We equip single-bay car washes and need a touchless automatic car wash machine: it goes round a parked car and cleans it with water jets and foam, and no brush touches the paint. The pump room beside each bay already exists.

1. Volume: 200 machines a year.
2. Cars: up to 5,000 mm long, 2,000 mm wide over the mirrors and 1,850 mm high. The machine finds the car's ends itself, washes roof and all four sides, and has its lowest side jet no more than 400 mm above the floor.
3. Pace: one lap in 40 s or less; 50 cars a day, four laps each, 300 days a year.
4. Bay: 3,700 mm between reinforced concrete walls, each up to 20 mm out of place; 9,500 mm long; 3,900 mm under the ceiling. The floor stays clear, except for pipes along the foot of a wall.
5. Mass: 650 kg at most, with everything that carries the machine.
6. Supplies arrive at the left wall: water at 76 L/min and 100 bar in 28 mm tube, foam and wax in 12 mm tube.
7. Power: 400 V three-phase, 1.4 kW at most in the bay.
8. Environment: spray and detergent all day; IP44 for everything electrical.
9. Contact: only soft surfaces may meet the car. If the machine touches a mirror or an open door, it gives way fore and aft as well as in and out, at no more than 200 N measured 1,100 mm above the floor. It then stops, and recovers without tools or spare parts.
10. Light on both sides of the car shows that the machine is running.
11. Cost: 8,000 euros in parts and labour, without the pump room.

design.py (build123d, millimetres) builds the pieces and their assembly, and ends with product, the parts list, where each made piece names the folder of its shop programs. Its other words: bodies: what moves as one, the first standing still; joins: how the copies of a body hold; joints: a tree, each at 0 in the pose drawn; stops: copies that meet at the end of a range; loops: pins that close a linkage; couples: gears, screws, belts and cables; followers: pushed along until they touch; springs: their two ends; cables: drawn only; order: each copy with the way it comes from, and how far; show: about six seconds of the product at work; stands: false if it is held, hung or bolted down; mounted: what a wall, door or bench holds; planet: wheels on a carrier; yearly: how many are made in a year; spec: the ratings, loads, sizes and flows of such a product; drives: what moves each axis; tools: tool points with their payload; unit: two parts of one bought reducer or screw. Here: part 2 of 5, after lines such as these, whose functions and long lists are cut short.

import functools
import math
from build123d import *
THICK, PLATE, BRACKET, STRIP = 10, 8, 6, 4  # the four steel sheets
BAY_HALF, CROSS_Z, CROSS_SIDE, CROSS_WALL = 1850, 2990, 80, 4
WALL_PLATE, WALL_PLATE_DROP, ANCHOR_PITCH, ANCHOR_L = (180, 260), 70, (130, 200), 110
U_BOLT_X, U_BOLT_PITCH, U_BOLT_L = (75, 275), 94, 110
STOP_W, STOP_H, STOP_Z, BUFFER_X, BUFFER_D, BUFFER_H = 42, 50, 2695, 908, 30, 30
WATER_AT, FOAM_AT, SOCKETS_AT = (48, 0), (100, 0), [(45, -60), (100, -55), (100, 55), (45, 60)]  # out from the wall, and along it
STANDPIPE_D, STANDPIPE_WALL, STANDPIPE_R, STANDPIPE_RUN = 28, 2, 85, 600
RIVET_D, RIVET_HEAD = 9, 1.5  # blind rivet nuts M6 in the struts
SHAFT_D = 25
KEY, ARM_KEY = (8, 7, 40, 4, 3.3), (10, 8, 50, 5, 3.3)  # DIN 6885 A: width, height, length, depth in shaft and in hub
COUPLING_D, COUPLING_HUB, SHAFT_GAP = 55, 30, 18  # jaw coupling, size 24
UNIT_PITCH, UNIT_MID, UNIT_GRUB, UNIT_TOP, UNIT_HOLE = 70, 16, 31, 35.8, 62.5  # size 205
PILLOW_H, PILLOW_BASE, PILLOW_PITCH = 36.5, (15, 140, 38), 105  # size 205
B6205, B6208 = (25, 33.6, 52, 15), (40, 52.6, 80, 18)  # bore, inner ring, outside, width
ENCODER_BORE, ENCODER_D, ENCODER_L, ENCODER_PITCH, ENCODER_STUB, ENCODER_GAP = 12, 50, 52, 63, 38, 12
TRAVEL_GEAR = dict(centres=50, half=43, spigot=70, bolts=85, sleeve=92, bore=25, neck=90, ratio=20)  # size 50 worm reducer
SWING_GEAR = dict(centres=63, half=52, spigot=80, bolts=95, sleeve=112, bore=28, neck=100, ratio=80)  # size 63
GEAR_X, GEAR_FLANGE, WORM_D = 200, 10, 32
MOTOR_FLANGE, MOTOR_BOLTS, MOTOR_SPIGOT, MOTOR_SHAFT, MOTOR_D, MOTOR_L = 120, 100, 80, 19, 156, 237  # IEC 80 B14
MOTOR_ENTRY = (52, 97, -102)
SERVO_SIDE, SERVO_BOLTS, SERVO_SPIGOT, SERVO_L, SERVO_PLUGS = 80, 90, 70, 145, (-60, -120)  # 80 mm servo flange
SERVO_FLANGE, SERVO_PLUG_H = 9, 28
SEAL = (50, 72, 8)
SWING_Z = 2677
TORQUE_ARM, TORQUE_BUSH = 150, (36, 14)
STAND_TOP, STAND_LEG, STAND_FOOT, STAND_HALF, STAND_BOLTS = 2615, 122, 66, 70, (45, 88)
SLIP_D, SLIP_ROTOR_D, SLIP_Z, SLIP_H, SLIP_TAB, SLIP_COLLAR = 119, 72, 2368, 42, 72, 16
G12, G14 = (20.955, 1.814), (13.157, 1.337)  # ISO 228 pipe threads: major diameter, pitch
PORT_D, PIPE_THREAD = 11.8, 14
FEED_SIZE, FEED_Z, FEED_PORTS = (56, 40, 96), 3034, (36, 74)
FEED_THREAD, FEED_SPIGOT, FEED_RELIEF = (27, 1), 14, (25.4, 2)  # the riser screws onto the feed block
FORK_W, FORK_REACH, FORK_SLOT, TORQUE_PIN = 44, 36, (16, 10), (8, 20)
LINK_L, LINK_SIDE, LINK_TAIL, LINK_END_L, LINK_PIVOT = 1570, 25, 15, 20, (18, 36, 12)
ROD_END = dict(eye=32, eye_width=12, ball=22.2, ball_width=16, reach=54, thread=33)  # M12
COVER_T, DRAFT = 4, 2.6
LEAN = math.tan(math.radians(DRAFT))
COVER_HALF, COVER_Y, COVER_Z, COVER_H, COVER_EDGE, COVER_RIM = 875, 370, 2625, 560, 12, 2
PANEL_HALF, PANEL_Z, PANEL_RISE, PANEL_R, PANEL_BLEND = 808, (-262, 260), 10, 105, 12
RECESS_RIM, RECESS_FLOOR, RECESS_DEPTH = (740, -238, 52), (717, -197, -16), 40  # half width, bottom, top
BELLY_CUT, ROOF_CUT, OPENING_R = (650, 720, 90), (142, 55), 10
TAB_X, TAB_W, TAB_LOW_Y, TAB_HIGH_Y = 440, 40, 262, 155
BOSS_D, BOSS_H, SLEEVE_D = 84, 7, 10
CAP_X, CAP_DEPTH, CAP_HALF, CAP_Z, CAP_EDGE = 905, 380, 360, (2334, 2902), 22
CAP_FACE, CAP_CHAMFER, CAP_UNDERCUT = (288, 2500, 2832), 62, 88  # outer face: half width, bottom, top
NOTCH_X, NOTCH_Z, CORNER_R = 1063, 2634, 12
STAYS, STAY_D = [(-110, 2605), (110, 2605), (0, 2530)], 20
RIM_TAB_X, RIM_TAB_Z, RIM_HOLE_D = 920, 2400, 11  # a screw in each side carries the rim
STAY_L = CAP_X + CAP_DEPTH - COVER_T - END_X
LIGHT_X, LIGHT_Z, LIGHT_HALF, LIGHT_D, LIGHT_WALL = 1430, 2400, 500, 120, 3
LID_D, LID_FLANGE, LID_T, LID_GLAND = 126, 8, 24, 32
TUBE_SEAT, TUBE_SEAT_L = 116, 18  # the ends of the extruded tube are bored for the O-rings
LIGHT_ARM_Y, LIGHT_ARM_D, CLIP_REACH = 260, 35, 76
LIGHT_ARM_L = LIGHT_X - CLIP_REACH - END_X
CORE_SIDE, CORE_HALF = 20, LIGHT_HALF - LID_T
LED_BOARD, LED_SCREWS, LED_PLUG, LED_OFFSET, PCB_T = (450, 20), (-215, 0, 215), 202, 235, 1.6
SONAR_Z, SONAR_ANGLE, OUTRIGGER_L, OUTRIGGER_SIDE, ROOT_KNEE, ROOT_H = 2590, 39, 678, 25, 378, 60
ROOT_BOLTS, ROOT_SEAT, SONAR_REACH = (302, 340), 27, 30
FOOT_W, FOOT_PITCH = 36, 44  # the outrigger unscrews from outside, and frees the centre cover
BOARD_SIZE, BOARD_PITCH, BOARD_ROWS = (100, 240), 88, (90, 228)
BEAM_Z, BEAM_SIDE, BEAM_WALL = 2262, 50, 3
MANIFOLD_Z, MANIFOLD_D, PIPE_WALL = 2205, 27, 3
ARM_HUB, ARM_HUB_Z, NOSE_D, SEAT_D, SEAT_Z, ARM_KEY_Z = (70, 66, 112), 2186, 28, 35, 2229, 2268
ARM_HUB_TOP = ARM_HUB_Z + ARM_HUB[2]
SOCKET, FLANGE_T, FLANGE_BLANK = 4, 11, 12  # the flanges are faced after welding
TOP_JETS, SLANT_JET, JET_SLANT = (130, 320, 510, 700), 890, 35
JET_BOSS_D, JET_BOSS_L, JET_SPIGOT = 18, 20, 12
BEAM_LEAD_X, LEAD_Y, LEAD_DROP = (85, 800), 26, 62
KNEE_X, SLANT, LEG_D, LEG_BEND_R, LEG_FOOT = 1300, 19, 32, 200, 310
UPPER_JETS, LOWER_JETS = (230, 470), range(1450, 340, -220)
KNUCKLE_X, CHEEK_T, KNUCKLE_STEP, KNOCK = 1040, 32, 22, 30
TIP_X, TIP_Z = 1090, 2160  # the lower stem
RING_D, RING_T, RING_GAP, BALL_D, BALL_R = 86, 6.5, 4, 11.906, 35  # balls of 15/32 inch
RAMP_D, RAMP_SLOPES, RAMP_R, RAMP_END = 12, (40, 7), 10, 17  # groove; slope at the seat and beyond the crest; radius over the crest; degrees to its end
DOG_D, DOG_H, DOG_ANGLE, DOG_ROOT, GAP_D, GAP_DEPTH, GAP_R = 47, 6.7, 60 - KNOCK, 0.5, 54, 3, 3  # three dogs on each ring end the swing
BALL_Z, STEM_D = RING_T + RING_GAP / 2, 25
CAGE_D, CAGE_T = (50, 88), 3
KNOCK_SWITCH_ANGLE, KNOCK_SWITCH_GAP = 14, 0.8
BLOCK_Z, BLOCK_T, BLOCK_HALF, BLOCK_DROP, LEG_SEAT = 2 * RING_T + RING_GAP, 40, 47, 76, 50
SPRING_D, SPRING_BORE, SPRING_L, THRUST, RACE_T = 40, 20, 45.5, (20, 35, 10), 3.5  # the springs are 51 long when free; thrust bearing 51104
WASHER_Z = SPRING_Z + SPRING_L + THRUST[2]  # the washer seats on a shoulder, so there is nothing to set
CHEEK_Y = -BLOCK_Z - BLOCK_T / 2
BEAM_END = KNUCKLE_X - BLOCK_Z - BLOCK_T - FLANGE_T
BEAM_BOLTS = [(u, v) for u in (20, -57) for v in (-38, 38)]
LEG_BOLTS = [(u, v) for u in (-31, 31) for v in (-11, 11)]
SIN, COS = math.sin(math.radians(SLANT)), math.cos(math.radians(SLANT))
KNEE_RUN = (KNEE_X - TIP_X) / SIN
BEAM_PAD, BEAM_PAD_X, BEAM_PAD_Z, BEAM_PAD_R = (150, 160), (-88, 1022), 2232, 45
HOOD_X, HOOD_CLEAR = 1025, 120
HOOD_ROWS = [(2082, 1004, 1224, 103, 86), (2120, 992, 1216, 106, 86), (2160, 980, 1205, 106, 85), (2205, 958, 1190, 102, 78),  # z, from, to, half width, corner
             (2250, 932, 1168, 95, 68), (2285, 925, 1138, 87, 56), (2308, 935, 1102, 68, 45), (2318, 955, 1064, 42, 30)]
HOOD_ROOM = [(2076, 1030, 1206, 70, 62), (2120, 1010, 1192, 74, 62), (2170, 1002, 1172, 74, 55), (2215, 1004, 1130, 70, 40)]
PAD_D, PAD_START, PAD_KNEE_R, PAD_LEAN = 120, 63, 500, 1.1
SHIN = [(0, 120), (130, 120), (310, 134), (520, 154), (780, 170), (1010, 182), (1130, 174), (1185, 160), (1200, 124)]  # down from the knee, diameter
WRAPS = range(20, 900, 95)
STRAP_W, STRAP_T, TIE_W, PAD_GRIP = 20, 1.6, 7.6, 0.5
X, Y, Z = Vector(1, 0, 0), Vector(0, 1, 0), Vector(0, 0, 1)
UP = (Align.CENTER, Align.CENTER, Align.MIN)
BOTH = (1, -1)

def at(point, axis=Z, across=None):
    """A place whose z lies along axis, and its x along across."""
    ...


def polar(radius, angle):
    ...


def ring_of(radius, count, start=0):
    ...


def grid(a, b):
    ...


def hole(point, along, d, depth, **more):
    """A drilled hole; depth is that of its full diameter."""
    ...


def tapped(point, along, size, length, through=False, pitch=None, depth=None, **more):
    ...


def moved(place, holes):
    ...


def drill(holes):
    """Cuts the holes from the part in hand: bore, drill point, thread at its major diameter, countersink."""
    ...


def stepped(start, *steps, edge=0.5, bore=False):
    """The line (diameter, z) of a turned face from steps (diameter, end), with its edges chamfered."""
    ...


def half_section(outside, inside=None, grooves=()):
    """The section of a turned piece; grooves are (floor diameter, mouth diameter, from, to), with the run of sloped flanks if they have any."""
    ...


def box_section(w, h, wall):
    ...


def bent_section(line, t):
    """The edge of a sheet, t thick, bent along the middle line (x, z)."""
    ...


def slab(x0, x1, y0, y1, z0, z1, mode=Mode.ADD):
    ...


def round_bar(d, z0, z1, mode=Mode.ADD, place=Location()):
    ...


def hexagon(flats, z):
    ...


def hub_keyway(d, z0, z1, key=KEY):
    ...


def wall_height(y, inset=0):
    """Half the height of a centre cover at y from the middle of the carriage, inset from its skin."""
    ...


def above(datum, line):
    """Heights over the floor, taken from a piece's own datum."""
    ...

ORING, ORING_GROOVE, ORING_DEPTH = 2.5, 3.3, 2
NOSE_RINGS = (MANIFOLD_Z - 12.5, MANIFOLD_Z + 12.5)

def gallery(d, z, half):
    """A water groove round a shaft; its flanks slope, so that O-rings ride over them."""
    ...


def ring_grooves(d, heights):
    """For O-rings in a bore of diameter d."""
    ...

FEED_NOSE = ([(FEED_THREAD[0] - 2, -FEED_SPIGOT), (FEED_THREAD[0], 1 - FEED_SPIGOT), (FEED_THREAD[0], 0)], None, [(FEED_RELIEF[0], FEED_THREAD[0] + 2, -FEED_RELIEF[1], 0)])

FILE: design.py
FEED_OUTLET = [tapped((0, 0, -FEED_SPIGOT), Z, G12[0], PIPE_THREAD + 3), hole((0, 0, -FEED_SPIGOT), Z, 14, FEED_SPIGOT + FEED_PORTS[1] + 6)]
FEED_HOLES = [*FEED_OUTLET, tapped((LINK_PIVOT[0], FEED_SIZE[1] / 2, LINK_PIVOT[2]), -Y, 8, 15),
              *[h for z in FEED_PORTS for h in (tapped((-FEED_SIZE[0] / 2, 0, z), X, G12[0], PIPE_THREAD), hole((-FEED_SIZE[0] / 2, 0, z), X, 12, FEED_SIZE[0] / 2))]]


def make_feed_block():
    with BuildPart() as block:
        Box(*FEED_SIZE, align=UP)
        revolve(half_section(*FEED_NOSE), Axis.Z)
        drill(FEED_HOLES)
    return block.part


# ======================================================================== covers
@functools.cache
def cover_skin(inset=0):
    """The body under a centre cover's skin; it runs on past the ends and the rim."""
    past, face = 24, -COVER_Y - PANEL_RISE
    (w0, b0, t0), (w1, b1, t1) = RECESS_RIM, RECESS_FLOOR
    with BuildPart() as recess:
        with BuildSketch(Plane.YZ):
            Polygon((face, b0), (face + RECESS_DEPTH, b1), (face + RECESS_DEPTH, t1), (face, t0), align=None)
        extrude(amount=w0, both=True)
        with BuildSketch():
            Polygon((w0, face), (w1, face + RECESS_DEPTH), (-w1, face + RECESS_DEPTH), (-w0, face), align=None)
        extrude(amount=COVER_H, both=True, mode=Mode.INTERSECT)
    front, shrink = COVER_Y - inset, inset * math.tan(math.radians(22.5))
    with BuildPart() as body:
        with BuildSketch(Plane.YZ) as section:
            Polygon(*[(y, s * wall_height(-y, inset)) for y, s in ((-front, -1), (past, -1), (past, 1), (-front, 1))], align=None)
            fillet(section.vertices().group_by(Axis.X)[0], COVER_EDGE - inset)
        extrude(amount=COVER_HALF + past, both=True)
        with BuildSketch(Plane.XZ.offset(front)) as panel:
            with Locations((0, sum(PANEL_Z) / 2)):
                Rectangle(2 * (PANEL_HALF - shrink), PANEL_Z[1] - PANEL_Z[0] - 2 * shrink)
            low, high = panel.vertices().group_by(Axis.Y)
            fillet(high, PANEL_R - shrink)
            fillet(low, 24 - shrink)
        extrude(amount=PANEL_RISE, taper=45)
        add(offset(recess.part, inset, kind=Kind.INTERSECTION, mode=Mode.PRIVATE) if inset else recess.part, mode=Mode.SUBTRACT)
        _, border, floor, _ = body.faces().filter_by(Plane.XZ).sort_by(Axis.Y)
        corners = [e for e in body.edges() if sum(v in floor.vertices() for v in e.vertices()) == 1]
        fillet([*border.inner_wires().edges(), *floor.edges(), *corners], PANEL_BLEND + inset)
        fillet(body.faces().sort_by(Axis.Y)[0].edges(), PANEL_BLEND + 2 - inset)
    return body.part


COVER_HOLE_D = 14
COVER_HOLES = [hole((s * TAB_X, -y, side * (wall_height(y) + 1)), -side * Z, COVER_HOLE_D, COVER_T + 3) for s in BOTH for y, side in ((TAB_LOW_Y, -1), (TAB_HIGH_Y, 1))]
COVER_CUTS = {1: [(ROOF_CUT[0], 0), (ROOF_CUT[0], -ROOF_CUT[1]), (-ROOF_CUT[0], -ROOF_CUT[1]), (-ROOF_CUT[0], 0)],
              -1: [(BELLY_CUT[1], 0), (BELLY_CUT[0], -BELLY_CUT[2]), (-BELLY_CUT[0], -BELLY_CUT[2]), (-BELLY_CUT[1], 0)]}


def make_centre_cover():
    with BuildPart() as cover:
        add(cover_skin())
        add(cover_skin(COVER_T), mode=Mode.SUBTRACT)
        slab(-COVER_HALF, COVER_HALF, -2 * COVER_Y, -COVER_RIM, -COVER_H, COVER_H, Mode.INTERSECT)
        for side, cut in COVER_CUTS.items():
            with BuildSketch(Plane.XY.offset(side * wall_height(0))) as opening:
                Polygon(*cut, align=None)
                fillet(opening.vertices().group_by(Axis.Y)[0], OPENING_R)
            extrude(amount=4 * COVER_T, both=True, mode=Mode.SUBTRACT)
        drill(COVER_HOLES)
    return cover.part


@functools.cache
def end_skin(inset=0):
    """The body under an end cover's skin, out along x from its rim; it runs on past the rim."""
    past, (half, low, high) = -40, CAP_FACE
    bottom, top, bend, foot = CAP_Z[0] - COVER_Z, CAP_Z[1] - COVER_Z, CAP_DEPTH - CAP_CHAMFER, CAP_DEPTH - CAP_UNDERCUT
    with BuildPart() as body:
        with BuildSketch(Plane.XZ):
            Polygon((past, bottom + past * LEAN), (foot, bottom + foot * LEAN), (CAP_DEPTH, low - COVER_Z), (CAP_DEPTH, high - COVER_Z),
                    (bend, top - bend * LEAN), (past, top - past * LEAN), align=None)
        extrude(amount=2 * CAP_HALF, both=True)
        with BuildSketch():
            side = [(past, CAP_HALF - past * LEAN), (bend, CAP_HALF - bend * LEAN), (CAP_DEPTH, half)]
            Polygon(*[(x, -y) for x, y in side], *side[::-1], align=None)
        extrude(amount=COVER_H, both=True, mode=Mode.INTERSECT)
        fillet([e for e in body.edges() if e.center().X > past + 1], CAP_EDGE)
        if inset:
            offset(amount=-inset)
    return body.part


END_COVER_HOLES = [*[(y, z - COVER_Z, COVER_HOLE_D) for y, z in STAYS], *[(s * LIGHT_ARM_Y, LIGHT_Z + 3 - COVER_Z, LIGHT_ARM_D + 13) for s in BOTH]]
RIM_HOLES = [hole((RIM_TAB_X - CAP_X, s * CAP_HALF, RIM_TAB_Z - COVER_Z), -s * Y, RIM_HOLE_D, 2 * COVER_T) for s in BOTH]
NOTCH_DEPTH, NOTCH_FOOT = NOTCH_X - CAP_X, NOTCH_Z - COVER_Z


def make_end_cover():
    with BuildPart() as cover:
        add(end_skin())
        add(end_skin(COVER_T), mode=Mode.SUBTRACT)
        slab(0, 2 * CAP_DEPTH, -2 * CAP_HALF, 2 * CAP_HALF, -COVER_H, COVER_H, Mode.INTERSECT)
        with BuildSketch(Plane.XZ):  # the notch for the rail, its wheels and hangers
            with Locations((NOTCH_DEPTH, NOTCH_FOOT)):
                RectangleRounded(CAP_DEPTH, COVER_H, CORNER_R, align=(Align.MAX, Align.MIN))
        extrude(amount=2 * CAP_HALF, both=True, mode=Mode.SUBTRACT)
        with BuildSketch(Plane.YZ.offset(CAP_DEPTH)):
            for y, z, d in END_COVER_HOLES:
                with Locations((y, z)):
                    Circle(d / 2)
        extrude(amount=-CAP_UNDERCUT, mode=Mode.SUBTRACT)
        drill(RIM_HOLES)
    return cover.part


BOSS = [(BOSS_D, 0), (BOSS_D, 2), (BOSS_D - 24, BOSS_H)]
BOSS_HOLES = [hole((0, 0, BOSS_H), -Z, 14, BOSS_H - COVER_T, flat=True), hole((0, 0, BOSS_H), -Z, SLEEVE_D + 0.2, BOSS_H + 1)]


def make_cover_boss():
    with BuildPart() as boss:
        revolve(half_section(BOSS), Axis.Z)
        drill(BOSS_HOLES)
    return boss.part


STAY = stepped(0, (STAY_D, STAY_L))
STAY_HOLES = [tapped((0, 0, 0), Z, 8, 16), tapped((0, 0, STAY_L), -Z, 6, 14)]


def make_cover_stay():
    with BuildPart() as stay:
        revolve(half_section(STAY), Axis.Z)
        drill(STAY_HOLES)
    return stay.part


# ======================================================================== lights, sensors, boards
LIGHT_ARM = stepped(0, (LIGHT_ARM_D, LIGHT_ARM_L))
LIGHT_ARM_HOLES = [tapped((0, 0, 0), Z, 12, 20), tapped((0, 0, LIGHT_ARM_L), -Z, 10, 20)]


def make_light_arm():
    with BuildPart() as arm:
        revolve(half_section(LIGHT_ARM), Axis.Z)
        drill(LIGHT_ARM_HOLES)
    return arm.part


TUBE_HALF, TUBE_BORE = LIGHT_HALF - LID_FLANGE - 1, LIGHT_D - 2 * LIGHT_WALL
TUBE_END = [(TUBE_BORE, TUBE_HALF - TUBE_SEAT_L), (TUBE_SEAT, TUBE_HALF - TUBE_SEAT_L), (TUBE_SEAT, TUBE_HALF - 2), (TUBE_SEAT + 1.5, TUBE_HALF)]
TUBE = ([(LIGHT_D, -TUBE_HALF), (LIGHT_D, TUBE_HALF)], [*[(d, -z) for d, z in TUBE_END[::-1]], *TUBE_END])


def make_light_tube():
    with BuildPart() as tube:
        revolve(half_section(*TUBE), Axis.Z)
    return tube.part


LID_RING = 7
LID = (stepped(0, (TUBE_SEAT - 0.4, LID_T - LID_FLANGE), (LID_D, LID_T), edge=1), [(6.6, 0), (6.6, LID_T)],
       [(TUBE_SEAT - 2 * ORING_DEPTH, LIGHT_D, LID_RING - ORING_GROOVE / 2, LID_RING + ORING_GROOVE / 2)])
LID_HOLES = [tapped((0, -LID_GLAND, LID_T), -Z, 12, 11, pitch=1.5, depth=LID_T + 1)]


def make_front_lid():
    with BuildPart() as lid:
        revolve(half_section(*LID), Axis.Z)
    return lid.part


def make_rear_lid():
    with BuildPart() as lid:
        revolve(half_section(*LID), Axis.Z)
        drill(LID_HOLES)
    return lid.part


LED_SCREW_SPOTS = [s * LED_OFFSET + u for s in BOTH for u in LED_SCREWS]
CORE_HOLES = [*[tapped((0, 0, s * CORE_HALF), -s * Z, 6, 14) for s in BOTH], *[tapped((0, -CORE_SIDE / 2, z), Y, 3, 8) for z in LED_SCREW_SPOTS if abs(z) < CORE_HALF]]


def make_light_core():
    with BuildPart() as core:
        Box(CORE_SIDE, CORE_SIDE, 2 * CORE_HALF)
        drill(CORE_HOLES)
    return core.part


def bare_board(size, holes):
    with BuildPart() as board:
        with BuildSketch():
            Rectangle(*size)
            with Locations(*holes):
                Circle(1.6, mode=Mode.SUBTRACT)
        extrude(amount=PCB_T)
    return board.part


def make_led_board():
    return bare_board(LED_BOARD, [(u, 0) for u in LED_SCREWS])


BOARD_SCREWS = [spot for rows in BOARD_ROWS for spot in grid(BOARD_PITCH, rows)]


def make_junction_board():
    return bare_board(BOARD_SIZE, BOARD_SCREWS)


ROOT_WAY = polar(1, SONAR_ANGLE)
ROOT_LINE = [(STRIP / 2, ROOT_BOLTS[0] - 16 - ROOT_KNEE), (STRIP / 2, 0), (STRIP / 2 + 46 * ROOT_WAY[0], 46 * ROOT_WAY[1])]
ROOT_FACE = at((STRIP / 2, 0, 0), (-ROOT_WAY[1], 0, ROOT_WAY[0]), Y) * Pos(0, -ROOT_SEAT, STRIP / 2)
FOOT_SCREWS = [(s * FOOT_PITCH / 2, 0) for s in BOTH]
ROOT_HOLES = moved(ROOT_FACE, [tapped((u, v, 0), -Z, 6, STRIP, True) for u, v in FOOT_SCREWS])


def make_outrigger_root():
    with BuildPart() as root:
        extrude(bent_section(ROOT_LINE, STRIP), ROOT_H / 2, both=True)
        with BuildSketch(Plane.YZ):
            with Locations(*[(0, y - ROOT_KNEE) for y in ROOT_BOLTS]):
                Circle(4.5)
        extrude(amount=STRIP, mode=Mode.SUBTRACT)
        drill(ROOT_HOLES)
    return root.part


def make_outrigger_foot():
    with BuildPart() as foot:
        with BuildSketch():
            RectangleRounded(ROOT_H, FOOT_W, 5)
            with Locations(*FOOT_SCREWS):
                Circle(3.3, mode=Mode.SUBTRACT)
        extrude(amount=STRIP)
    return foot.part


def make_outrigger():
    with BuildPart() as tube:
        extrude(box_section(OUTRIGGER_SIDE, OUTRIGGER_SIDE, 2), OUTRIGGER_L)
    return tube.part


def make_sonar_plate():
    with BuildPart() as plate:
        with BuildSketch():
            Circle(24)
            Rectangle(SONAR_REACH + 30, OUTRIGGER_SIDE - 9, align=(Align.MAX, Align.CENTER))
            Circle(15.25, mode=Mode.SUBTRACT)
        extrude(amount=STRIP)
    return plate.part


# ======================================================================== arm
HUB_RELIEF = ARM_KEY_Z - ARM_KEY[2] / 2 - 6
ARM_HUB_HOLES = [hole((-ARM_HUB[0] / 2, 0, MANIFOLD_Z - ARM_HUB_Z), X, MANIFOLD_D + 0.2, SOCKET, flat=True), hole((-ARM_HUB[0] / 2, 0, MANIFOLD_Z - ARM_HUB_Z), X, PORT_D, ARM_HUB[0] / 2 - 8),
                 hole((ARM_HUB[0] / 2, 0, HUB_RELIEF - ARM_HUB_Z), -X, 12, ARM_HUB[0] / 2 - 8)]  # the last ends the keyway, and shows a leak
SEAT_CONE = 2  # leads the nose in
ARM_HUB_BORE = above(ARM_HUB_Z, [(NOSE_D + 2, ARM_HUB_Z), (NOSE_D, ARM_HUB_Z + 1), (NOSE_D, SEAT_Z), (SEAT_D, SEAT_Z + SEAT_CONE), (SEAT_D, ARM_HUB_TOP - 1), (SEAT_D + 2, ARM_HUB_TOP)])


def cut_grooves(grooves, place=Location()):
    for floor, _, z0, z1 in grooves:
        round_bar(floor, z0, z1, Mode.SUBTRACT, place)


def make_arm_hub():
    with BuildPart() as hub:
        Box(*ARM_HUB, align=UP)
        revolve(half_section(ARM_HUB_BORE), Axis.Z, mode=Mode.SUBTRACT)
        cut_grooves(ring_grooves(NOSE_D, [z - ARM_HUB_Z for z in NOSE_RINGS]))
        hub_keyway(SEAT_D, HUB_RELIEF - ARM_HUB_Z, ARM_HUB[2], ARM_KEY)
        drill(ARM_HUB_HOLES)
    return hub.part


BEAM_START = ARM_HUB[0] / 2
BEAM_HOLES = [hole((0, BEAM_SIDE / 2, BEAM_LEAD_X[0] - BEAM_START), -Y, 16, BEAM_WALL + 1), hole((0, -BEAM_SIDE / 2, BEAM_LEAD_X[1] - BEAM_START), Y, 25, BEAM_WALL + 1)]


def make_beam():
    with BuildPart() as beam:
        extrude(box_section(BEAM_SIDE, BEAM_SIDE, BEAM_WALL), BEAM_END - BEAM_START)
        drill(BEAM_HOLES)
    return beam.part


MANIFOLD_START, MANIFOLD_END = BEAM_START - SOCKET, BEAM_END + SOCKET
MANIFOLD_HOLES = [hole((0, -MANIFOLD_D / 2, x - MANIFOLD_START), Y, JET_SPIGOT, PIPE_WALL + 3) for x in (*TOP_JETS, SLANT_JET)]


def make_manifold():
    with BuildPart() as pipe:
        round_bar(MANIFOLD_D, 0, MANIFOLD_END - MANIFOLD_START)
        round_bar(MANIFOLD_D - 2 * PIPE_WALL, 0, MANIFOLD_END - MANIFOLD_START, Mode.SUBTRACT)
        drill(MANIFOLD_HOLES)
    return pipe.part


JET_BOSS = stepped(-4, (JET_SPIGOT - 0.1, 0), (JET_BOSS_D, JET_BOSS_L))
JET_BOSS_HOLES = [tapped((0, 0, JET_BOSS_L), -Z, G14[0], 12), hole((0, 0, JET_BOSS_L), -Z, 7, JET_BOSS_L + 5)]


def make_nozzle_boss():
    with BuildPart() as boss:
        revolve(half_section(JET_BOSS), Axis.Z)
        drill(JET_BOSS_HOLES)
    return boss.part


# The knuckle's pieces lie along their stem: z = 0 on the knuckle body's face, x up.
WATER_DROP = BEAM_Z - MANIFOLD_Z
LEAD_SPOTS = [(-LEAD_DROP, s * LEAD_Y) for s in BOTH]
RING_SCREWS, BALLS = [polar(BALL_R, s * angle) for angle in (116, 142) for s in BOTH], ring_of(BALL_R, 3, 60)
SWITCH_SPOT = polar(BALL_R, KNOCK_SWITCH_ANGLE)


def beam_end_outline(grow=0):
    with BuildSketch() as outline:
        with Locations(((RING_D / 2 - BLOCK_DROP) / 2, 0)):
            RectangleRounded(RING_D / 2 + BLOCK_DROP + 2 * grow, 2 * (BLOCK_HALF + grow), 20 + grow)
    return outline.sketch


BEAM_FLANGE_HOLES = [hole((-WATER_DROP, 0, FLANGE_T), -Z, MANIFOLD_D + 0.2, SOCKET, flat=True), hole((-WATER_DROP, 0, FLANGE_T), -Z, PORT_D, FLANGE_T + 1),
                     *[hole((u, v, FLANGE_T), -Z, 9, FLANGE_T + 1) for u, v in BEAM_BOLTS], *[hole((u, v, FLANGE_T), -Z, 8, FLANGE_T + 1) for u, v in LEAD_SPOTS]]


def make_beam_flange():
    with BuildPart() as flange:
        extrude(beam_end_outline(), FLANGE_T)
        round_bar(SPRING_D + 4, 0, FLANGE_T, Mode.SUBTRACT)
        drill(BEAM_FLANGE_HOLES)
    return flange.part


CHEEK_RINGS, BLOCK_RINGS = (5, 27), (6, 31)


def stem_bore(length, rings, place=Location()):
    add(revolve(half_section(stepped(0, (STEM_D, length), edge=1, bore=True)), Axis.Z, mode=Mode.PRIVATE).moved(place), mode=Mode.SUBTRACT)
    cut_grooves(ring_grooves(STEM_D, rings), place)


def face_port(point, along, depth):
    """A water port with the recess for its O-ring."""
    return [hole(point, along, 21, ORING_DEPTH, flat=True), hole(point, along, PORT_D, depth)]


RING_TAPS = [tapped((u, v, 0), Z, 6, 12) for u, v in RING_SCREWS]
BEAM_BLOCK_HOLES = [*RING_TAPS, *face_port((-WATER_DROP, 0, BLOCK_T), -Z, BLOCK_T / 2 + 3), *[tapped((u, v, BLOCK_T), -Z, 8, 16) for u, v in BEAM_BOLTS],
                    *[hole((u, v, BLOCK_T), -Z, 8, BLOCK_T + 1) for u, v in LEAD_SPOTS], tapped((-BLOCK_DROP, 0, BLOCK_T / 2), X, G14[0], 12, depth=BLOCK_DROP - 6)]


def make_beam_block():
    with BuildPart() as block:
        extrude(beam_end_outline(), BLOCK_T)
        stem_bore(BLOCK_T, BLOCK_RINGS)
        drill(BEAM_BLOCK_HOLES)
    return block.part


def leg_block_outline():
    with BuildSketch() as outline:
        Circle(RING_D / 2)
        Rectangle(LEG_SEAT, RING_D, align=(Align.MAX, Align.CENTER))
    return outline.sketch


LEG_BLOCK_HOLES = [*RING_TAPS, *face_port((-LEG_SEAT, 0, BLOCK_T / 2), X, LEG_SEAT - 6), *[tapped((-LEG_SEAT, u, BLOCK_T / 2 + v), X, 8, 16) for u, v in LEG_BOLTS]]


def make_leg_block():
    with BuildPart() as block:
        extrude(leg_block_outline(), BLOCK_T)
        stem_bore(BLOCK_T, BLOCK_RINGS)
        drill(LEG_BLOCK_HOLES)
    return block.part


# The knuckle body's origin is the middle of its upper face.
TIP = (TIP_X - KNUCKLE_X, TIP_Z - BEAM_Z)
KNUCKLE_FACES = [at((0, 0, 0), -X, Z), at((TIP[0], CHEEK_Y, TIP[1]), Y, (-SIN, 0, COS))]
KNUCKLE_BACK, HEAD_FOOT = CHEEK_Y - CHEEK_T, -RING_D / 2
SWITCH_THREAD = 13
FACE_HOLES = [*moved(Rot(180, 0, 0), RING_TAPS), tapped((*SWITCH_SPOT, 0), -Z, 8, SWITCH_THREAD, True, pitch=1, depth=CHEEK_T + 1)]
GALLERY_Y = CHEEK_Y - CHEEK_T / 2
KNUCKLE_FACE_HOLES = [moved(face, FACE_HOLES) for face in KNUCKLE_FACES]
KNUCKLE_PORTS = [tapped((CHEEK_T / 2, KNUCKLE_BACK, 0), Y, G14[0], 12, depth=-KNUCKLE_BACK - 6), tapped((CHEEK_T / 2, GALLERY_Y, KNUCKLE_STEP), -Z, G14[0], 12, depth=KNUCKLE_STEP - TIP[1] + 3),
                 tapped((0, GALLERY_Y, TIP[1]), X, G14[0], 12, depth=TIP[0] - 6)]


def head_outline(foot=HEAD_FOOT - 16):
    """The upper part of the knuckle body, seen along the beam: (y, z)."""
    with BuildSketch() as outline:
        Circle(RING_D / 2)
        with Locations((KNUCKLE_BACK, HEAD_FOOT)):
            Rectangle(-KNUCKLE_BACK, KNUCKLE_STEP - HEAD_FOOT, align=(Align.MIN, Align.MIN))
            Rectangle(CHEEK_T, HEAD_FOOT - foot, align=(Align.MIN, Align.MAX))
        fillet([outline.vertices().sort_by_distance((CHEEK_Y, z))[0] for z in (KNUCKLE_STEP, HEAD_FOOT)], 12)
    return outline.sketch


def cheek_outline(top=HEAD_FOOT):
    """The lower part, seen from the side: (x, z)."""
    with BuildSketch() as outline:
        with Locations((0, TIP[1] - RING_D / 2)):
            Rectangle(TIP[0] + RING_D / 2, RING_D, align=(Align.MIN, Align.MIN))
        fillet(outline.vertices().group_by(Axis.X)[-1], RING_D / 2 - 2)
        with Locations((0, TIP[1])):
            Rectangle(CHEEK_T, top - TIP[1], align=(Align.MIN, Align.MIN))
        fillet(outline.vertices().sort_by_distance((CHEEK_T, TIP[1] + RING_D / 2))[0], 12)
        fillet(outline.vertices().sort_by_distance((0, TIP[1] - RING_D / 2))[0], 25)
    return outline.sketch


def make_knuckle_body():
    with BuildPart() as body:
        extrude(Plane.YZ * head_outline(), CHEEK_T)
        extrude(Plane.XZ.offset(-CHEEK_Y) * cheek_outline(), CHEEK_T)
        for face in KNUCKLE_FACES:
            stem_bore(CHEEK_T, CHEEK_RINGS, face * Pos(0, 0, -CHEEK_T))
        drill([*KNUCKLE_FACE_HOLES[0], *KNUCKLE_FACE_HOLES[1], *KNUCKLE_PORTS,
               *[h for face in KNUCKLE_FACES for h in moved(face, SWITCH_RELIEF)]])
    return body.part


SWITCH_RELIEF = [hole((*SWITCH_SPOT, -CHEEK_T), Z, 8.5, CHEEK_T - SWITCH_THREAD)]
STEM_HEAD, STEM_END = -CHEEK_T - 6, WASHER_Z + 23
STEM_PORTS = (-CHEEK_T / 2, BLOCK_Z + BLOCK_T / 2 + 1.2)
STEM_THREAD = (14, 2, STEM_END, WASHER_Z + 4.5)
STEM = (stepped(STEM_HEAD, (32, -CHEEK_T), (STEM_D - 0.06, BLOCK_Z + BLOCK_T - 0.5), (THRUST[0] - 0.02, WASHER_Z), (STEM_THREAD[0], STEM_END), edge=1), None,
        [*[gallery(STEM_D, z, 4.8) for z in STEM_PORTS], (11.3, 16, STEM_THREAD[3] - 3, STEM_THREAD[3])])
STEM_BORE = tapped((0, 0, STEM_HEAD), Z, G14[0], 12, depth=STEM_PORTS[1] + 5 - STEM_HEAD)
STEM_HOLES = [hole((STEM_D / 2, 0, z), -X, 9, STEM_D) for z in STEM_PORTS]


def make_stem():
    """From bar that is sold hardened and tempered, with a yield of 600 MPa."""
    with BuildPart() as stem:
        revolve(half_section(*STEM), Axis.Z)
        drill([STEM_BORE, *STEM_HOLES])
    return stem.part


def make_ball_retainer():
    """Keeps the balls evenly spaced; it turns half as far as the knuckle, round the knock switch."""
    with BuildPart() as cage:
        with BuildSketch():
            Circle(CAGE_D[1] / 2)
            Circle(CAGE_D[0] / 2, mode=Mode.SUBTRACT)
            with Locations(*BALLS):
                Circle(6.1, mode=Mode.SUBTRACT)
            SlotArc(CenterArc((0, 0), BALL_R, KNOCK_SWITCH_ANGLE - RAMP_END, 2 * RAMP_END), 9, mode=Mode.SUBTRACT)
        extrude(amount=CAGE_T)
    return cage.part

RING = (stepped(0, (RING_D, RING_T), (DOG_D, RING_T + DOG_H)), stepped(0, (STEM_D + 0.4, RING_T + DOG_H), bore=True))
RING_HOLES = [*[hole((u, v, RING_T), -Z, 6.6, RING_T + 1, sink=13.8) for u, v in RING_SCREWS], hole((*SWITCH_SPOT, RING_T), -Z, 9, RING_T + 1)]
SEAT_FLOOR, GAPS = BALL_Z - BALL_D / 2, (30, 150, 270)


def lift(angle):
    """How far a ball has climbed a ring, so many degrees from its seat: steeply at first, where the leg's weight doesn't bring it back."""
    steep, gentle = map(math.radians, RAMP_SLOPES)
    run = BALL_R * math.radians(abs(angle))
    crest = min(run, RAMP_R * (math.sin(steep) - math.sin(gentle)))
    return math.sqrt(RAMP_R ** 2 - (RAMP_R * math.sin(steep) - crest) ** 2) - RAMP_R * math.cos(steep) + (run - crest) * math.tan(gentle)


def dog_gap():
    """The room between two dogs, about +x."""
    half = 60 - DOG_ANGLE / 2
    with BuildPart() as gap:
        with BuildSketch(Plane.XY.offset(RING_T - GAP_DEPTH)) as outline:
            Circle(GAP_D / 2)
            Polygon((0, 0), polar(RING_D, -half), polar(RING_D, half), align=None, mode=Mode.INTERSECT)
            fillet(outline.vertices().filter_by(lambda v: abs(v.Y) > 1), GAP_R)
        extrude(amount=GAP_DEPTH + DOG_H + 1)
        fillet(gap.edges().group_by(Axis.Z)[0], DOG_ROOT)
    return gap.part


def make_ramp_ring():
    """Three seats, each between two ramps, round three stop dogs."""
    with BuildPart() as groove:
        for s in BOTH:
            path = Edge.make_spline([Vector(*polar(BALL_R, s * angle), SEAT_FLOOR + lift(angle) + RAMP_D / 2) for angle in range(RAMP_END + 1)])
            stations = [(path @ (k / 16), path % (k / 16)) for k in range(17)]
            loft([Face(Wire.make_circle(RAMP_D / 2, Plane(spot, way.cross(Z).cross(way), way))) for spot, way in stations])
            with Locations(*[path @ k for k in (1, 0)[:1 + (s < 0)]]):
                Sphere(RAMP_D / 2 + 0.01)
    gap = dog_gap()
    with BuildPart() as ring:
        revolve(half_section(*RING), Axis.Z)
        fillet(ring.edges().filter_by(GeomType.CIRCLE).sort_by_distance((0, DOG_D / 2, RING_T))[0], DOG_ROOT)
        with PolarLocations(0, 3, GAPS[0]):
            add(gap, mode=Mode.SUBTRACT)
        drill(RING_HOLES)
        with PolarLocations(0, 3, 60):
            add(groove.part, mode=Mode.SUBTRACT)
    return ring.part


LEG_FLANGE_HOLES = [hole((0, 0, FLANGE_T), -Z, LEG_D + 0.2, SOCKET, flat=True), hole((0, 0, FLANGE_T), -Z, PORT_D, FLANGE_T + 1),
                    *[hole((u, v, FLANGE_T), -Z, 9, FLANGE_T + 1) for u, v in LEG_BOLTS]]


def make_leg_flange():
    with BuildPart() as flange:
        with BuildSketch():
            RectangleRounded(RING_D, BLOCK_T, 6)
        extrude(amount=FLANGE_T)
        drill(LEG_FLANGE_HOLES)
    return flange.part


# The leg and its padding have their origin on the lower stem.
LEG_WAY, LEG_IN = Vector(SIN, 0, -COS), Vector(-COS, 0, -SIN)
LEG_START, KNEE = LEG_WAY * (LEG_SEAT + FLANGE_T - SOCKET), LEG_WAY * KNEE_RUN
LEG_END = Vector(KNEE.X, 0, LEG_FOOT - TIP_Z)
LEG_JETS = [*[(LEG_WAY * s, LEG_IN) for s in UPPER_JETS], *[(Vector(KNEE.X, 0, z - TIP_Z), -X) for z in LOWER_JETS]]
LEG_HOLES = [hole(p + way * LEG_D / 2, -way, JET_SPIGOT, PIPE_WALL + 3) for p, way in LEG_JETS]


def leg_rod(d, end=LEG_END, sides=None):
    reach = LEG_BEND_R * math.tan(math.radians(SLANT / 2))
    into, out = KNEE - LEG_WAY * reach, KNEE - Z * reach
    with BuildSketch() as section:
        if sides:
            RegularPolygon(d / 2, sides, major_radius=False, rotation=180 / sides)
        else:
            Circle(d / 2)
    with BuildPart() as rod:
        extrude(at(LEG_START, LEG_WAY, Y) * section.sketch, (into - LEG_START).length)
        revolve(at(into, LEG_WAY, Y) * section.sketch, Axis(into + LEG_IN * LEG_BEND_R, Y), SLANT)
        extrude(at(out, -Z, Y) * section.sketch, out.Z - end.Z)
    return rod.part


def make_leg_pipe():
    with BuildPart() as pipe:
        add(leg_rod(LEG_D))
        add(leg_rod(LEG_D - 2 * PIPE_WALL), mode=Mode.SUBTRACT)
        drill(LEG_HOLES)
    return pipe.part


LEG_CAP = stepped(-4, (LEG_D - 2 * PIPE_WALL - 0.3, 0), (LEG_D, 10))
LEG_CAP_HOLES = [tapped((0, 0, 10), -Z, G14[0], 14, True)]


def make_leg_cap():
    with BuildPart() as cap:
        revolve(half_section(LEG_CAP), Axis.Z)
        drill(LEG_CAP_HOLES)
    return cap.part


def jet_window(point, way, start, reach, spread=22):
    """The opening through which a fan jet leaves the padding."""
    side, flare = way.cross(Y), (reach - start) * math.tan(math.radians(spread))
    corners = [point + way * a + side * b for a, b in ((0, 13), (start, 13), (reach, 13 + flare), (reach, -13 - flare), (start, -13), (0, -13))]
    return Solid.extrude(Face(Wire.make_polygon([c - Y * 12 for c in corners])), Y * 24)


@functools.cache
def beam_pad_skin():
    with BuildPart() as pad:
        with BuildSketch(Plane.YZ.offset(BEAM_PAD_X[0])):
            RectangleRounded(*BEAM_PAD, BEAM_PAD_R)
        extrude(amount=BEAM_PAD_X[1] - BEAM_PAD_X[0])
        fillet(pad.faces().sort_by(Axis.X)[0].edges(), 22)
    return pad.part


@functools.cache
def beam_pad_room():
    z, top = BEAM_Z - BEAM_PAD_Z, BEAM_Z + BEAM_SIDE / 2 - BEAM_PAD_Z
    low = MANIFOLD_Z - MANIFOLD_D / 2 - 3 - BEAM_PAD_Z
    with BuildPart() as room:
        slab(0, BEAM_END, PAD_GRIP - BEAM_SIDE / 2, BEAM_SIDE / 2 - PAD_GRIP, low, top)
        slab(BEAM_LEAD_X[1] - 20, BEAM_END, -LEAD_Y - 5, LEAD_Y + 5, low, z - BEAM_SIDE / 2)
        slab(-BEAM_START - 2, BEAM_START + 8, -36, 36, ARM_HUB_Z - 2 - BEAM_PAD_Z, ARM_HUB_TOP + 2 - BEAM_PAD_Z)
        round_bar(54, -BEAM_PAD[1], 0)  # for the socket of the nose nut
        slab(0, BEAM_LEAD_X[0] + 12, -10, 10, top - 1, ARM_HUB_TOP + 8 - BEAM_PAD_Z)
        round_bar(SLIP_ROTOR_D, top, BEAM_PAD[1])
        extrude(at((BEAM_PAD_X[1] + 5, 0, z), -X, Z) * beam_end_outline(1), BEAM_PAD_X[1] + 17 - BEAM_END)
        add([jet_window(Vector(x, 0, MANIFOLD_Z - BEAM_PAD_Z), -Z, 40, 70, 48 if x == SLANT_JET else 22) for x in (*TOP_JETS, SLANT_JET)])
    return room.part


def rows_section(z, x0, x1, half, corner):
    return Pos((x0 + x1) / 2 - TIP_X, 0, z - TIP_Z) * RectangleRounded(x1 - x0, 2 * half, corner, mode=Mode.PRIVATE)


HOOD_SECTIONS, HOOD_ROOM_SECTIONS = ([rows_section(*row) for row in rows] for rows in (HOOD_ROWS, HOOD_ROOM))


@functools.cache
def hood_skin():
    with BuildPart() as hood:
        loft(HOOD_SECTIONS)
    return hood.part


@functools.cache
def hood_room():
    axis, x = at((-TIP_X, 0, BEAM_Z - TIP_Z), X), KNUCKLE_X - TIP_X
    with BuildPart() as room:
        loft(HOOD_ROOM_SECTIONS, ruled=True)
        slab(-200, HOOD_X - TIP_X, -200, 200, BEAM_Z - HOOD_CLEAR - TIP_Z, 200)  # it swings round the beam's padding
        round_bar(RING_D + 6, 1000, KNUCKLE_X + 2, place=axis)
        round_bar(RING_D - 2 * PAD_GRIP, KNUCKLE_X, KNUCKLE_X + CHEEK_T + 17, place=axis)
        slab(x - 30, x + CHEEK_T + 20, KNUCKLE_BACK, -KNUCKLE_BACK, 30, BEAM_Z + KNUCKLE_STEP + 2 - TIP_Z)
        slab(x - 30, 0, -87, 87, -RING_D / 2 - 3, RING_D / 2 + 6)
        round_bar(RING_D + 10, -85, 85, place=at((0, 0, 0), Y))
        round_bar(SPRING_D + 6, -97, 97, place=at((0, 0, 0), Y))
        round_bar(STEM_THREAD[0] + 6, 0, CHEEK_Y + STEM_END + 2, place=at((0, 0, 0), Y))  # for the stem's tip
    return room.part


SHIN_WAY = Vector(-math.sin(math.radians(PAD_LEAN)), 0, -math.cos(math.radians(PAD_LEAN)))
PAD_TANGENT = PAD_KNEE_R * math.tan(math.radians(SLANT + PAD_LEAN) / 2)
THIGH_PLACE, SHIN_PLACE = at((0, 0, 0), LEG_WAY, -LEG_IN), at(KNEE + SHIN_WAY * PAD_TANGENT, SHIN_WAY, Y.cross(-SHIN_WAY))


def shin_d(s):
    return next(a + (b - a) * (s - s0) / (s1 - s0) for (s0, a), (s1, b) in zip(SHIN, SHIN[1:]) if s0 <= s <= s1)


@functools.cache
def leg_pad_skin():
    laps = [(s + k * 4, shin_d(s + k * 4) - (0 if k else 5)) for s in WRAPS for k in (-1, 0, 1)]
    with BuildPart() as thigh:
        revolve(half_section([(PAD_D - 16, PAD_START), (PAD_D, PAD_START + 8), (PAD_D, KNEE_RUN - PAD_TANGENT)]), Axis.Z)
    with BuildPart() as shin:
        revolve(half_section([(d, s) for s, d in sorted(SHIN + laps)]), Axis.Z)
    with BuildPart() as pad:
        start = KNEE - LEG_WAY * PAD_TANGENT
        with BuildSketch(Plane(THIGH_PLACE * Pos(0, 0, KNEE_RUN - PAD_TANGENT))):
            Circle(PAD_D / 2)
        revolve(axis=Axis(start + LEG_IN * PAD_KNEE_R, Y), revolution_arc=SLANT + PAD_LEAN)
        add([thigh.part.moved(THIGH_PLACE), shin.part.moved(SHIN_PLACE)])
    return pad.part


@functools.cache
def leg_pad_room():
    with BuildPart() as room:
        add(leg_rod(LEG_D, end=LEG_END - Z * 14, sides=8))
        round_bar(18, -100, 0, place=Pos(LEG_END))  # for the key of the flushing plug
        with Locations(THIGH_PLACE * Pos(0, 0, PAD_START)):
            Box(RING_D - 2, BLOCK_T, 22)
        add([jet_window(p, way, 46, 135) for p, way in LEG_JETS])
    return room.part


def pad_half(skin, room, side):
    with BuildPart() as half:
        add(skin)
        add(room, mode=Mode.SUBTRACT)
        slab(-2000, 2000, 0, side * 200, -2500, 500, Mode.INTERSECT)
    return half.part


def make_left_beam_pad():
    return pad_half(beam_pad_skin(), beam_pad_room(), 1)


def make_right_beam_pad():
    return pad_half(beam_pad_skin(), beam_pad_room(), -1)


def make_left_hood():
    return pad_half(hood_skin(), hood_room(), 1)


def make_right_hood():
    return pad_half(hood_skin(), hood_room(), -1)


def make_left_leg_pad():
    return pad_half(leg_pad_skin(), leg_pad_room(), 1)


def make_right_leg_pad():
    return pad_half(leg_pad_skin(), leg_pad_room(), -1)


# ======================================================================== bought parts
def turned(outside, inside=None):
    with BuildPart() as part:
        revolve(half_section(outside, inside), Axis.Z)
    return part.part


def sleeve(d, bore, length):
    return turned([(d, 0), (d, length)], [(bore, 0), (bore, length)])


def make_hex_bolt(d, length):
    flats, head = {6: (10, 4), 8: (13, 5.3), 10: (16, 6.4), 12: (18, 7.5)}[d]
    with BuildPart() as bolt:
        extrude(hexagon(flats, 0), head)
        round_bar(d, -length, 0)
    return bolt.part


def socket_screw(outside, key, depth):
    with BuildPart() as screw:
        revolve(half_section(outside), Axis.Z)
        extrude(hexagon(key, outside[-1][1]), -depth, mode=Mode.SUBTRACT)
    return screw.part


def make_cap_screw(d, length):
    head, key = {6: (10, 5), 8: (13, 6)}[d]
    return socket_screw([(d, -length), (d, 0), (head, 0), (head, d - 0.5), (head - 1, d)], key, d / 2)


def make_button_screw(length):
    return socket_screw([(6, -length), (6, 0), (10.5, 0), (10.5, 0.7), (8.6, 2.3), (5.6, 3.3)], 4, 2.2)


def make_sunk_screw(length):
    return socket_screw([(6, -length), (6, -3.72), (13.44, 0)], 4, 2.5)


def make_set_screw(d, length):
    return socket_screw([(0.85 * d, -length), (d, 0.075 * d - length), (d, 0)], d / 2, d / 2 - 0.1)


def make_pan_screw(d, length):
    head, high = {3: (5.6, 2.4), 4: (8, 3.1)}[d]
    with BuildPart() as screw:
        revolve(half_section([(d, -length), (d, 0), (head, 0), (head, high - 0.9), (head - 2, high)]), Axis.Z)
        with Locations((0, 0, high)):
            with PolarLocations(0, 2, angular_range=180):
                Box(d, d / 5, d, mode=Mode.SUBTRACT)
    return screw.part


def make_nut(d, flats, high):
    with BuildPart() as nut:
        extrude(hexagon(flats, 0), high)
        round_bar(d, 0, high, Mode.SUBTRACT)
    return nut.part


def make_rivet_nut():
    # Drawn at its full length, without the collar that setting folds behind the wall
    return turned([(RIVET_D - 0.8, -14), (RIVET_D, -13.6), (RIVET_D, 0), (13, 0), (13, RIVET_HEAD)], [(6, -14), (6, -7.5), (7.2, -7.5), (7.2, RIVET_HEAD)])


def make_wall_clip():
    """Its foot lies on the wall, at z = 0; the pipe lies along x."""
    reach = WATER_AT[0]
    with BuildPart() as clip:
        with BuildSketch(Plane.YZ) as section:
            Rectangle(STANDPIPE_D + 12, reach + 12, align=(Align.CENTER, Align.MIN))
            fillet(section.vertices().group_by(Axis.Y)[-1], 3)
            with Locations((0, 2 * reach)):
                SlotCenterToCenter(2 * reach, STANDPIPE_D, rotation=90, mode=Mode.SUBTRACT)
        extrude(amount=15, both=True)
    return clip.part


def make_plug():
    return socket_screw([(G14[0], -10), (G14[0], 0)], 7, 5)


def make_anchor():
    with BuildPart() as anchor:
        revolve(half_section([(14, -ANCHOR_L), (16, 1 - ANCHOR_L), (16, 0), (30, 0), (30, 3), (16, 3), (16, 24)]), Axis.Z)
        extrude(hexagon(24, 3), 14)
    return anchor.part


def make_u_bolt():
    """Its bow bears on z = 0."""
    half = U_BOLT_PITCH / 2
    with BuildPart() as bolt:
        with BuildLine() as path:
            FilletPolyline((0, -half, -U_BOLT_L), (0, -half, 6), (0, half, 6), (0, half, -U_BOLT_L), radius=2 * CROSS_WALL + 6)
        with BuildSketch(Plane((0, -half, -U_BOLT_L))):
            Circle(6)
        sweep(path=path.wire())
    return bolt.part


def make_shoulder_screw():
    """Its shoulder seats on z = 0."""
    return socket_screw([(8, -13), (8, 0), (10, 0), (10, 30), (16, 30), (16, 37)], 5, 4)


def make_torque_pin():
    """A shoulder screw; its shoulder seats on z = 0."""
    d, long = TORQUE_PIN
    return socket_screw([(6, -11), (6, 0), (d, 0), (d, long), (13, long), (13, long + 5.5)], 4, 3.3)


def make_flanged_bush(size):
    """Its flange lies on z = 0."""
    bore, d, long, flange, thick = size
    return turned([(d - 1, thick - long), (d + 0.04, thick - long + 0.5), (d + 0.04, 0), (flange, 0), (flange, thick)], [(bore + 0.06, thick - long), (bore + 0.06, thick)])


def make_rod_end():
    """Its stud points along -z, and its ball's bore lies along y."""
    with BuildPart() as body:
        round_bar(ROD_END["eye"], -ROD_END["eye_width"] / 2, ROD_END["eye_width"] / 2, place=at((0, 0, 0), Y))
        round_bar(11.8, -ROD_END["reach"], 0)
        round_bar(12, -ROD_END["reach"], ROD_END["thread"] - ROD_END["reach"])
        Sphere(ROD_END["ball"] / 2 + 0.03, mode=Mode.SUBTRACT)
    return body.part


def make_rod_end_ball():
    with BuildPart() as ball:
        Sphere(ROD_END["ball"] / 2)
        Cylinder(ROD_END["ball"], ROD_END["ball_width"], mode=Mode.INTERSECT)
        Cylinder(6, ROD_END["ball"], mode=Mode.SUBTRACT)
    return ball.part


def make_buffer():
    return turned([(8, -18), (8, 0), (BUFFER_D, 0), (BUFFER_D, BUFFER_H - 2), (BUFFER_D - 4, BUFFER_H)])


def make_key(key=KEY):
    with BuildPart() as part:
        with BuildSketch():
            SlotOverall(key[2], key[0])
        extrude(amount=key[1])
    return part.part


def make_o_ring(bore):
    with BuildPart() as ring:
        Torus((bore + ORING) / 2, ORING / 2)
    return ring.part


def make_ball():
    with BuildPart() as ball:
        Sphere(BALL_D / 2)
    return ball.part


def make_inner_ring(size):
    return sleeve(size[1], size[0], size[3])


def make_outer_ring(size):
    return turned(stepped(0, (size[2], size[3]), edge=0.3), [(size[1] + 0.2, 0), (size[1] + 0.2, size[3])])


def make_thrust_race():
    """The housing washer of the thrust bearing, with its ring of balls drawn as a collar"""
    bore, d, high = THRUST
    return turned([(d, 0), (d, RACE_T), (d - 3, RACE_T), (d - 3, high - RACE_T)], [(bore + 1, 0), (bore + 1, high - RACE_T)])


def make_circlip(groove, wide, thick):
    with BuildPart() as clip:
        with BuildSketch():
            Circle(groove / 2)
            with Locations((0, -0.2 * wide)):
                Circle(groove / 2 - 0.8 * wide, mode=Mode.SUBTRACT)
            with Locations(*[(s * 1.2 * wide, 0.8 * wide - groove / 2) for s in BOTH]):
                Circle(0.5 * wide)
                Circle(0.2 * wide, mode=Mode.SUBTRACT)
            Rectangle(1.2 * wide, groove, align=(Align.CENTER, Align.MAX), mode=Mode.SUBTRACT)
        extrude(amount=thick)
    return clip.part


def make_shaft_seal():
    shaft, bore, wide = SEAL
    return turned([(bore - 1.5, 0), (bore, 0.8), (bore, wide), (bore - 6, wide), (bore - 6, 2.2), (shaft + 5.5, 2.2), (shaft + 5.5, wide - 0.4)],
                  [(shaft + 3.5, 0), (shaft, 0.5), (shaft + 3.3, 2.2), (shaft, 5.8), (shaft + 3.7, wide - 0.4)])


def make_locknut():
    with BuildPart() as nut:
        revolve(half_section([(50, 0), (58, 2.5), (58, 11)], [(B6208[0], 0), (B6208[0], 11)]), Axis.Z)
        with PolarLocations(29, 4):
            Box(5, 6, 24, mode=Mode.SUBTRACT)
    return nut.part


PILLOW_BOLTS = [at((PILLOW_BASE[0] - PILLOW_H, s * PILLOW_PITCH / 2, UNIT_MID), X) for s in BOTH]


def make_pillow_block():
    """Its foot lies on the -x side."""
    thick, long, wide = PILLOW_BASE
    with BuildPart() as housing:
        slab(-PILLOW_H, thick - PILLOW_H, -long / 2, long / 2, UNIT_MID - wide / 2, UNIT_MID + wide / 2)
        slab(-PILLOW_H, 0, -34, 34, UNIT_MID - 11, UNIT_MID + 11)
        round_bar(68, UNIT_MID - 11, UNIT_MID + 11)
        with Locations((0, 0, UNIT_MID)):
            Sphere(B6205[2] / 2 + 0.05, mode=Mode.SUBTRACT)
        for place in PILLOW_BOLTS:
            round_bar(13, -thick, 0, Mode.SUBTRACT, place)
        round_bar(7, 30, 43, place=at((0, 0, UNIT_MID), X))  # grease nipple
    return housing.part


def make_unit_outer_ring():
    with BuildPart() as ring:
        with Locations((0, 0, UNIT_MID)):
            Sphere(B6205[2] / 2)
        round_bar(60, UNIT_MID - 8.5, UNIT_MID + 8.5, Mode.INTERSECT)
        round_bar(B6205[1] + 0.2, 0, 30, Mode.SUBTRACT)
    return ring.part


def grub_taps(size, d, bore, z, angles):
    return [tapped((*polar(d / 2, a), z), (*polar(-1, a), 0), size, (d - bore) / 2 + 1, True) for a in angles]


UNIT_GRUBS = grub_taps(6, B6205[1], SHAFT_D, UNIT_GRUB, (-60, 60))


def make_unit_inner_ring():
    with BuildPart() as ring:
        revolve(half_section(stepped(1.7, (B6205[1], UNIT_TOP)), [(SHAFT_D, 1.7), (SHAFT_D, UNIT_TOP)]), Axis.Z)
        drill(UNIT_GRUBS)
    return ring.part


COUPLING_HALF = COUPLING_HUB + SHAFT_GAP / 2
COUPLING_GRUBS = [h for s in BOTH for h in grub_taps(6, COUPLING_D, SHAFT_D, s * (COUPLING_HALF - COUPLING_HUB / 2), [90])]


def make_coupling():
    # Its two hubs and the spider between their jaws are drawn as one
    outside = stepped(-COUPLING_HALF, (COUPLING_D, -SHAFT_GAP / 2), (COUPLING_D - 3, SHAFT_GAP / 2), (COUPLING_D, COUPLING_HALF))
    with BuildPart() as coupling:
        revolve(half_section(outside, stepped(-COUPLING_HALF, (SHAFT_D, COUPLING_HALF), bore=True)), Axis.Z)
        hub_keyway(SHAFT_D, -COUPLING_HALF, COUPLING_HALF)
        drill(COUPLING_GRUBS)
    return coupling.part


TORQUE_ARM_Z = SWING_Z - SWING_GEAR["half"] - BRACKET


def make_torque_arm():
    """Its rubber bush and the sleeve in it are drawn as one with it"""
    ring, (d, long), foot = SWING_GEAR["bolts"] / 2 + 10, TORQUE_BUSH, STAND_TOP - TORQUE_ARM_Z
    with BuildPart() as arm:
        with BuildSketch():
            Circle(ring)
            Polygon((d / 2 - 1, TORQUE_ARM), (1 - d / 2, TORQUE_ARM), (3 - ring, 15), (ring - 3, 15), align=None)
            Circle(SWING_GEAR["spigot"] / 2 + 0.1, mode=Mode.SUBTRACT)
            with Locations(*ring_of(SWING_GEAR["bolts"] / 2, 4, 45)):
                Circle(4.5, mode=Mode.SUBTRACT)
        extrude(amount=BRACKET)
        for size, inset, mode in ((d, 2, Mode.ADD), (18, 0, Mode.ADD), (10.1, 0, Mode.SUBTRACT)):
            round_bar(size, foot + inset, foot + long - inset, mode, Pos(0, TORQUE_ARM, 0))
    return arm.part


def gear_taps(gear):
    return [tapped((u, v, -gear["half"]), Z, 8, 15) for u, v in ring_of(gear["bolts"] / 2, 4, 45)]


def gear_input(gear):
    """The seat of the motor: z along the worm, into the reducer."""
    return at((-gear["neck"], -gear["centres"], 0), X, Y)


SERVO_TAPS = moved(gear_input(SWING_GEAR), [tapped((u, v, 0), Z, 6, GEAR_FLANGE + 2, True) for u, v in ring_of(SERVO_BOLTS / 2, 4, 45)])


def make_reducer_case(gear):
    """Its output lies along z; the worm lies along x, on the -y side."""
    c, half, seat = gear["centres"], gear["half"], gear_input(gear)
    with BuildPart() as case:
        with BuildSketch():
            with Locations((0, 0.1 * c - 20)):
                RectangleRounded(2.4 * c, 2.2 * c + 40, 12)
        extrude(amount=half - 16, both=True)
        round_bar(gear["bolts"] + 15, -half, half)
        round_bar(gear["spigot"], -half - 2.5, half + 2.5)
        round_bar(54, 0, gear["neck"] + 1.2 * c + 3, place=seat)
        with BuildSketch(Plane(seat)):
            if gear is TRAVEL_GEAR:
                Circle(MOTOR_FLANGE / 2)
                with Locations(*ring_of(MOTOR_BOLTS / 2, 4, 45)):
                    Circle(3.3, mode=Mode.SUBTRACT)
            else:
                RectangleRounded(SERVO_SIDE, SERVO_SIDE, 5)
        extrude(amount=GEAR_FLANGE + 2 * (gear is SWING_GEAR))
        round_bar(MOTOR_SPIGOT if gear is TRAVEL_GEAR else SERVO_SPIGOT, 0, 4, Mode.SUBTRACT, seat)
        round_bar(28.1, 0, 20, Mode.SUBTRACT, seat)
        round_bar(WORM_D + 0.1, 19.9, gear["neck"] + c + 0.1, Mode.SUBTRACT, seat)
        round_bar(gear["bore"] + 15.1, -2 * half, 2 * half, Mode.SUBTRACT)
        round_bar(2 * c - WORM_D + 3, -12.1, 12.1, Mode.SUBTRACT)
        drill(gear_taps(gear) + SERVO_TAPS * (gear is SWING_GEAR))
    return case.part


def make_worm(gear):
    with BuildPart() as worm:
        revolve(half_section(stepped(5, (28, 20), (WORM_D, gear["neck"] + gear["centres"]))), Axis.Z)
        round_bar(MOTOR_SHAFT, 0, 44, Mode.SUBTRACT)
        slab(-3, 3, 0, 12.3, 0, 44, Mode.SUBTRACT)
    return worm.part


def make_worm_wheel(gear):
    with BuildPart() as wheel:
        round_bar(gear["bore"] + 15, -gear["sleeve"] / 2, gear["sleeve"] / 2)
        round_bar(2 * gear["centres"] - WORM_D - 1, -12, 12)
        round_bar(gear["bore"], -gear["sleeve"], gear["sleeve"], Mode.SUBTRACT)
        hub_keyway(gear["bore"], -gear["sleeve"], gear["sleeve"])
    return wheel.part


MOTOR_TAPS = [tapped((u, v, 0), -Z, 6, 12, True) for u, v in ring_of(MOTOR_BOLTS / 2, 4, 45)]


def make_motor_housing():
    front, back = -42, 62 - MOTOR_L
    with BuildPart() as housing:
        with BuildSketch(Plane.XY.offset(front)):
            Circle(69)
            with PolarLocations(70, 36):
                Rectangle(15.6, 2.8)
        extrude(amount=back - front)
        round_bar(150, front - 19, front)
        round_bar(MOTOR_FLANGE, front, 0)
        round_bar(MOTOR_SPIGOT, 0, 3)
        revolve(half_section([(MOTOR_D - 14, -MOTOR_L), (MOTOR_D, 7 - MOTOR_L), (MOTOR_D, back)]), Axis.Z)  # fan cowl
        for d in (40, 70, 100):
            add(sleeve(d + 14, d, 3).moved(Pos(0, 0, -MOTOR_L)), mode=Mode.SUBTRACT)
        slab(-49, 49, 60, 116, MOTOR_ENTRY[2] - 49, MOTOR_ENTRY[2] + 49)  # terminal box
        slab(-51, 51, 116, 124, MOTOR_ENTRY[2] - 51, MOTOR_ENTRY[2] + 51)
        round_bar(20, -4, 0, place=at(MOTOR_ENTRY, X))
        round_bar(MOTOR_SHAFT + 0.2, back, 3, Mode.SUBTRACT)
        round_bar(71, back + 20, front - 10, Mode.SUBTRACT)
        drill(MOTOR_TAPS)
    return housing.part


def make_rotor(d, start, end, shaft):
    """A motor's rotor, with its keyed shaft along +z."""
    with BuildPart() as rotor:
        revolve(half_section(stepped(start - 15, (MOTOR_SHAFT, start), (d, end), (MOTOR_SHAFT, shaft))), Axis.Z)
        slab(-3, 3, 0, 12, 7, shaft - 5)
    return rotor.part


def make_servo_housing():
    with BuildPart() as housing:
        with BuildSketch():
            RectangleRounded(SERVO_SIDE, SERVO_SIDE, 5)
            with Locations(*ring_of(SERVO_BOLTS / 2, 4, 45)):
                Circle(3.3, mode=Mode.SUBTRACT)
        extrude(amount=-SERVO_FLANGE)
        with BuildSketch(Plane.XY.offset(-SERVO_FLANGE)):
            Rectangle(SERVO_SIDE, SERVO_SIDE)
            with Locations(*grid(SERVO_SIDE, SERVO_SIDE)):
                RectangleRounded(30, 30, 6, mode=Mode.SUBTRACT)
        extrude(amount=SERVO_FLANGE - SERVO_L)
        round_bar(SERVO_SPIGOT, 0, 3)
        for z in SERVO_PLUGS:
            round_bar(22, 0, SERVO_PLUG_H, place=at((0, SERVO_SIDE / 2, z), Y))
        round_bar(MOTOR_SHAFT + 0.2, -106, 3, Mode.SUBTRACT)
        round_bar(43, -91, -19, Mode.SUBTRACT)
    return housing.part


def make_encoder_case():
    """Its spring tether lies on z = 0, and the case stands toward +z."""
    with BuildPart() as case:
        round_bar(ENCODER_D, ENCODER_GAP, ENCODER_L)
        for s in BOTH:
            slab(-6, 6, s * 23, s * 24, 0, ENCODER_GAP)
            slab(-6, 6, s * 23, s * 36, 0, 1)
            round_bar(4.4, 0, 1, Mode.SUBTRACT, Pos(0, s * ENCODER_PITCH / 2, 0))
        round_bar(20.1, 0, 30, Mode.SUBTRACT)
        round_bar(26.1, 19.9, 30.1, Mode.SUBTRACT)
    return case.part
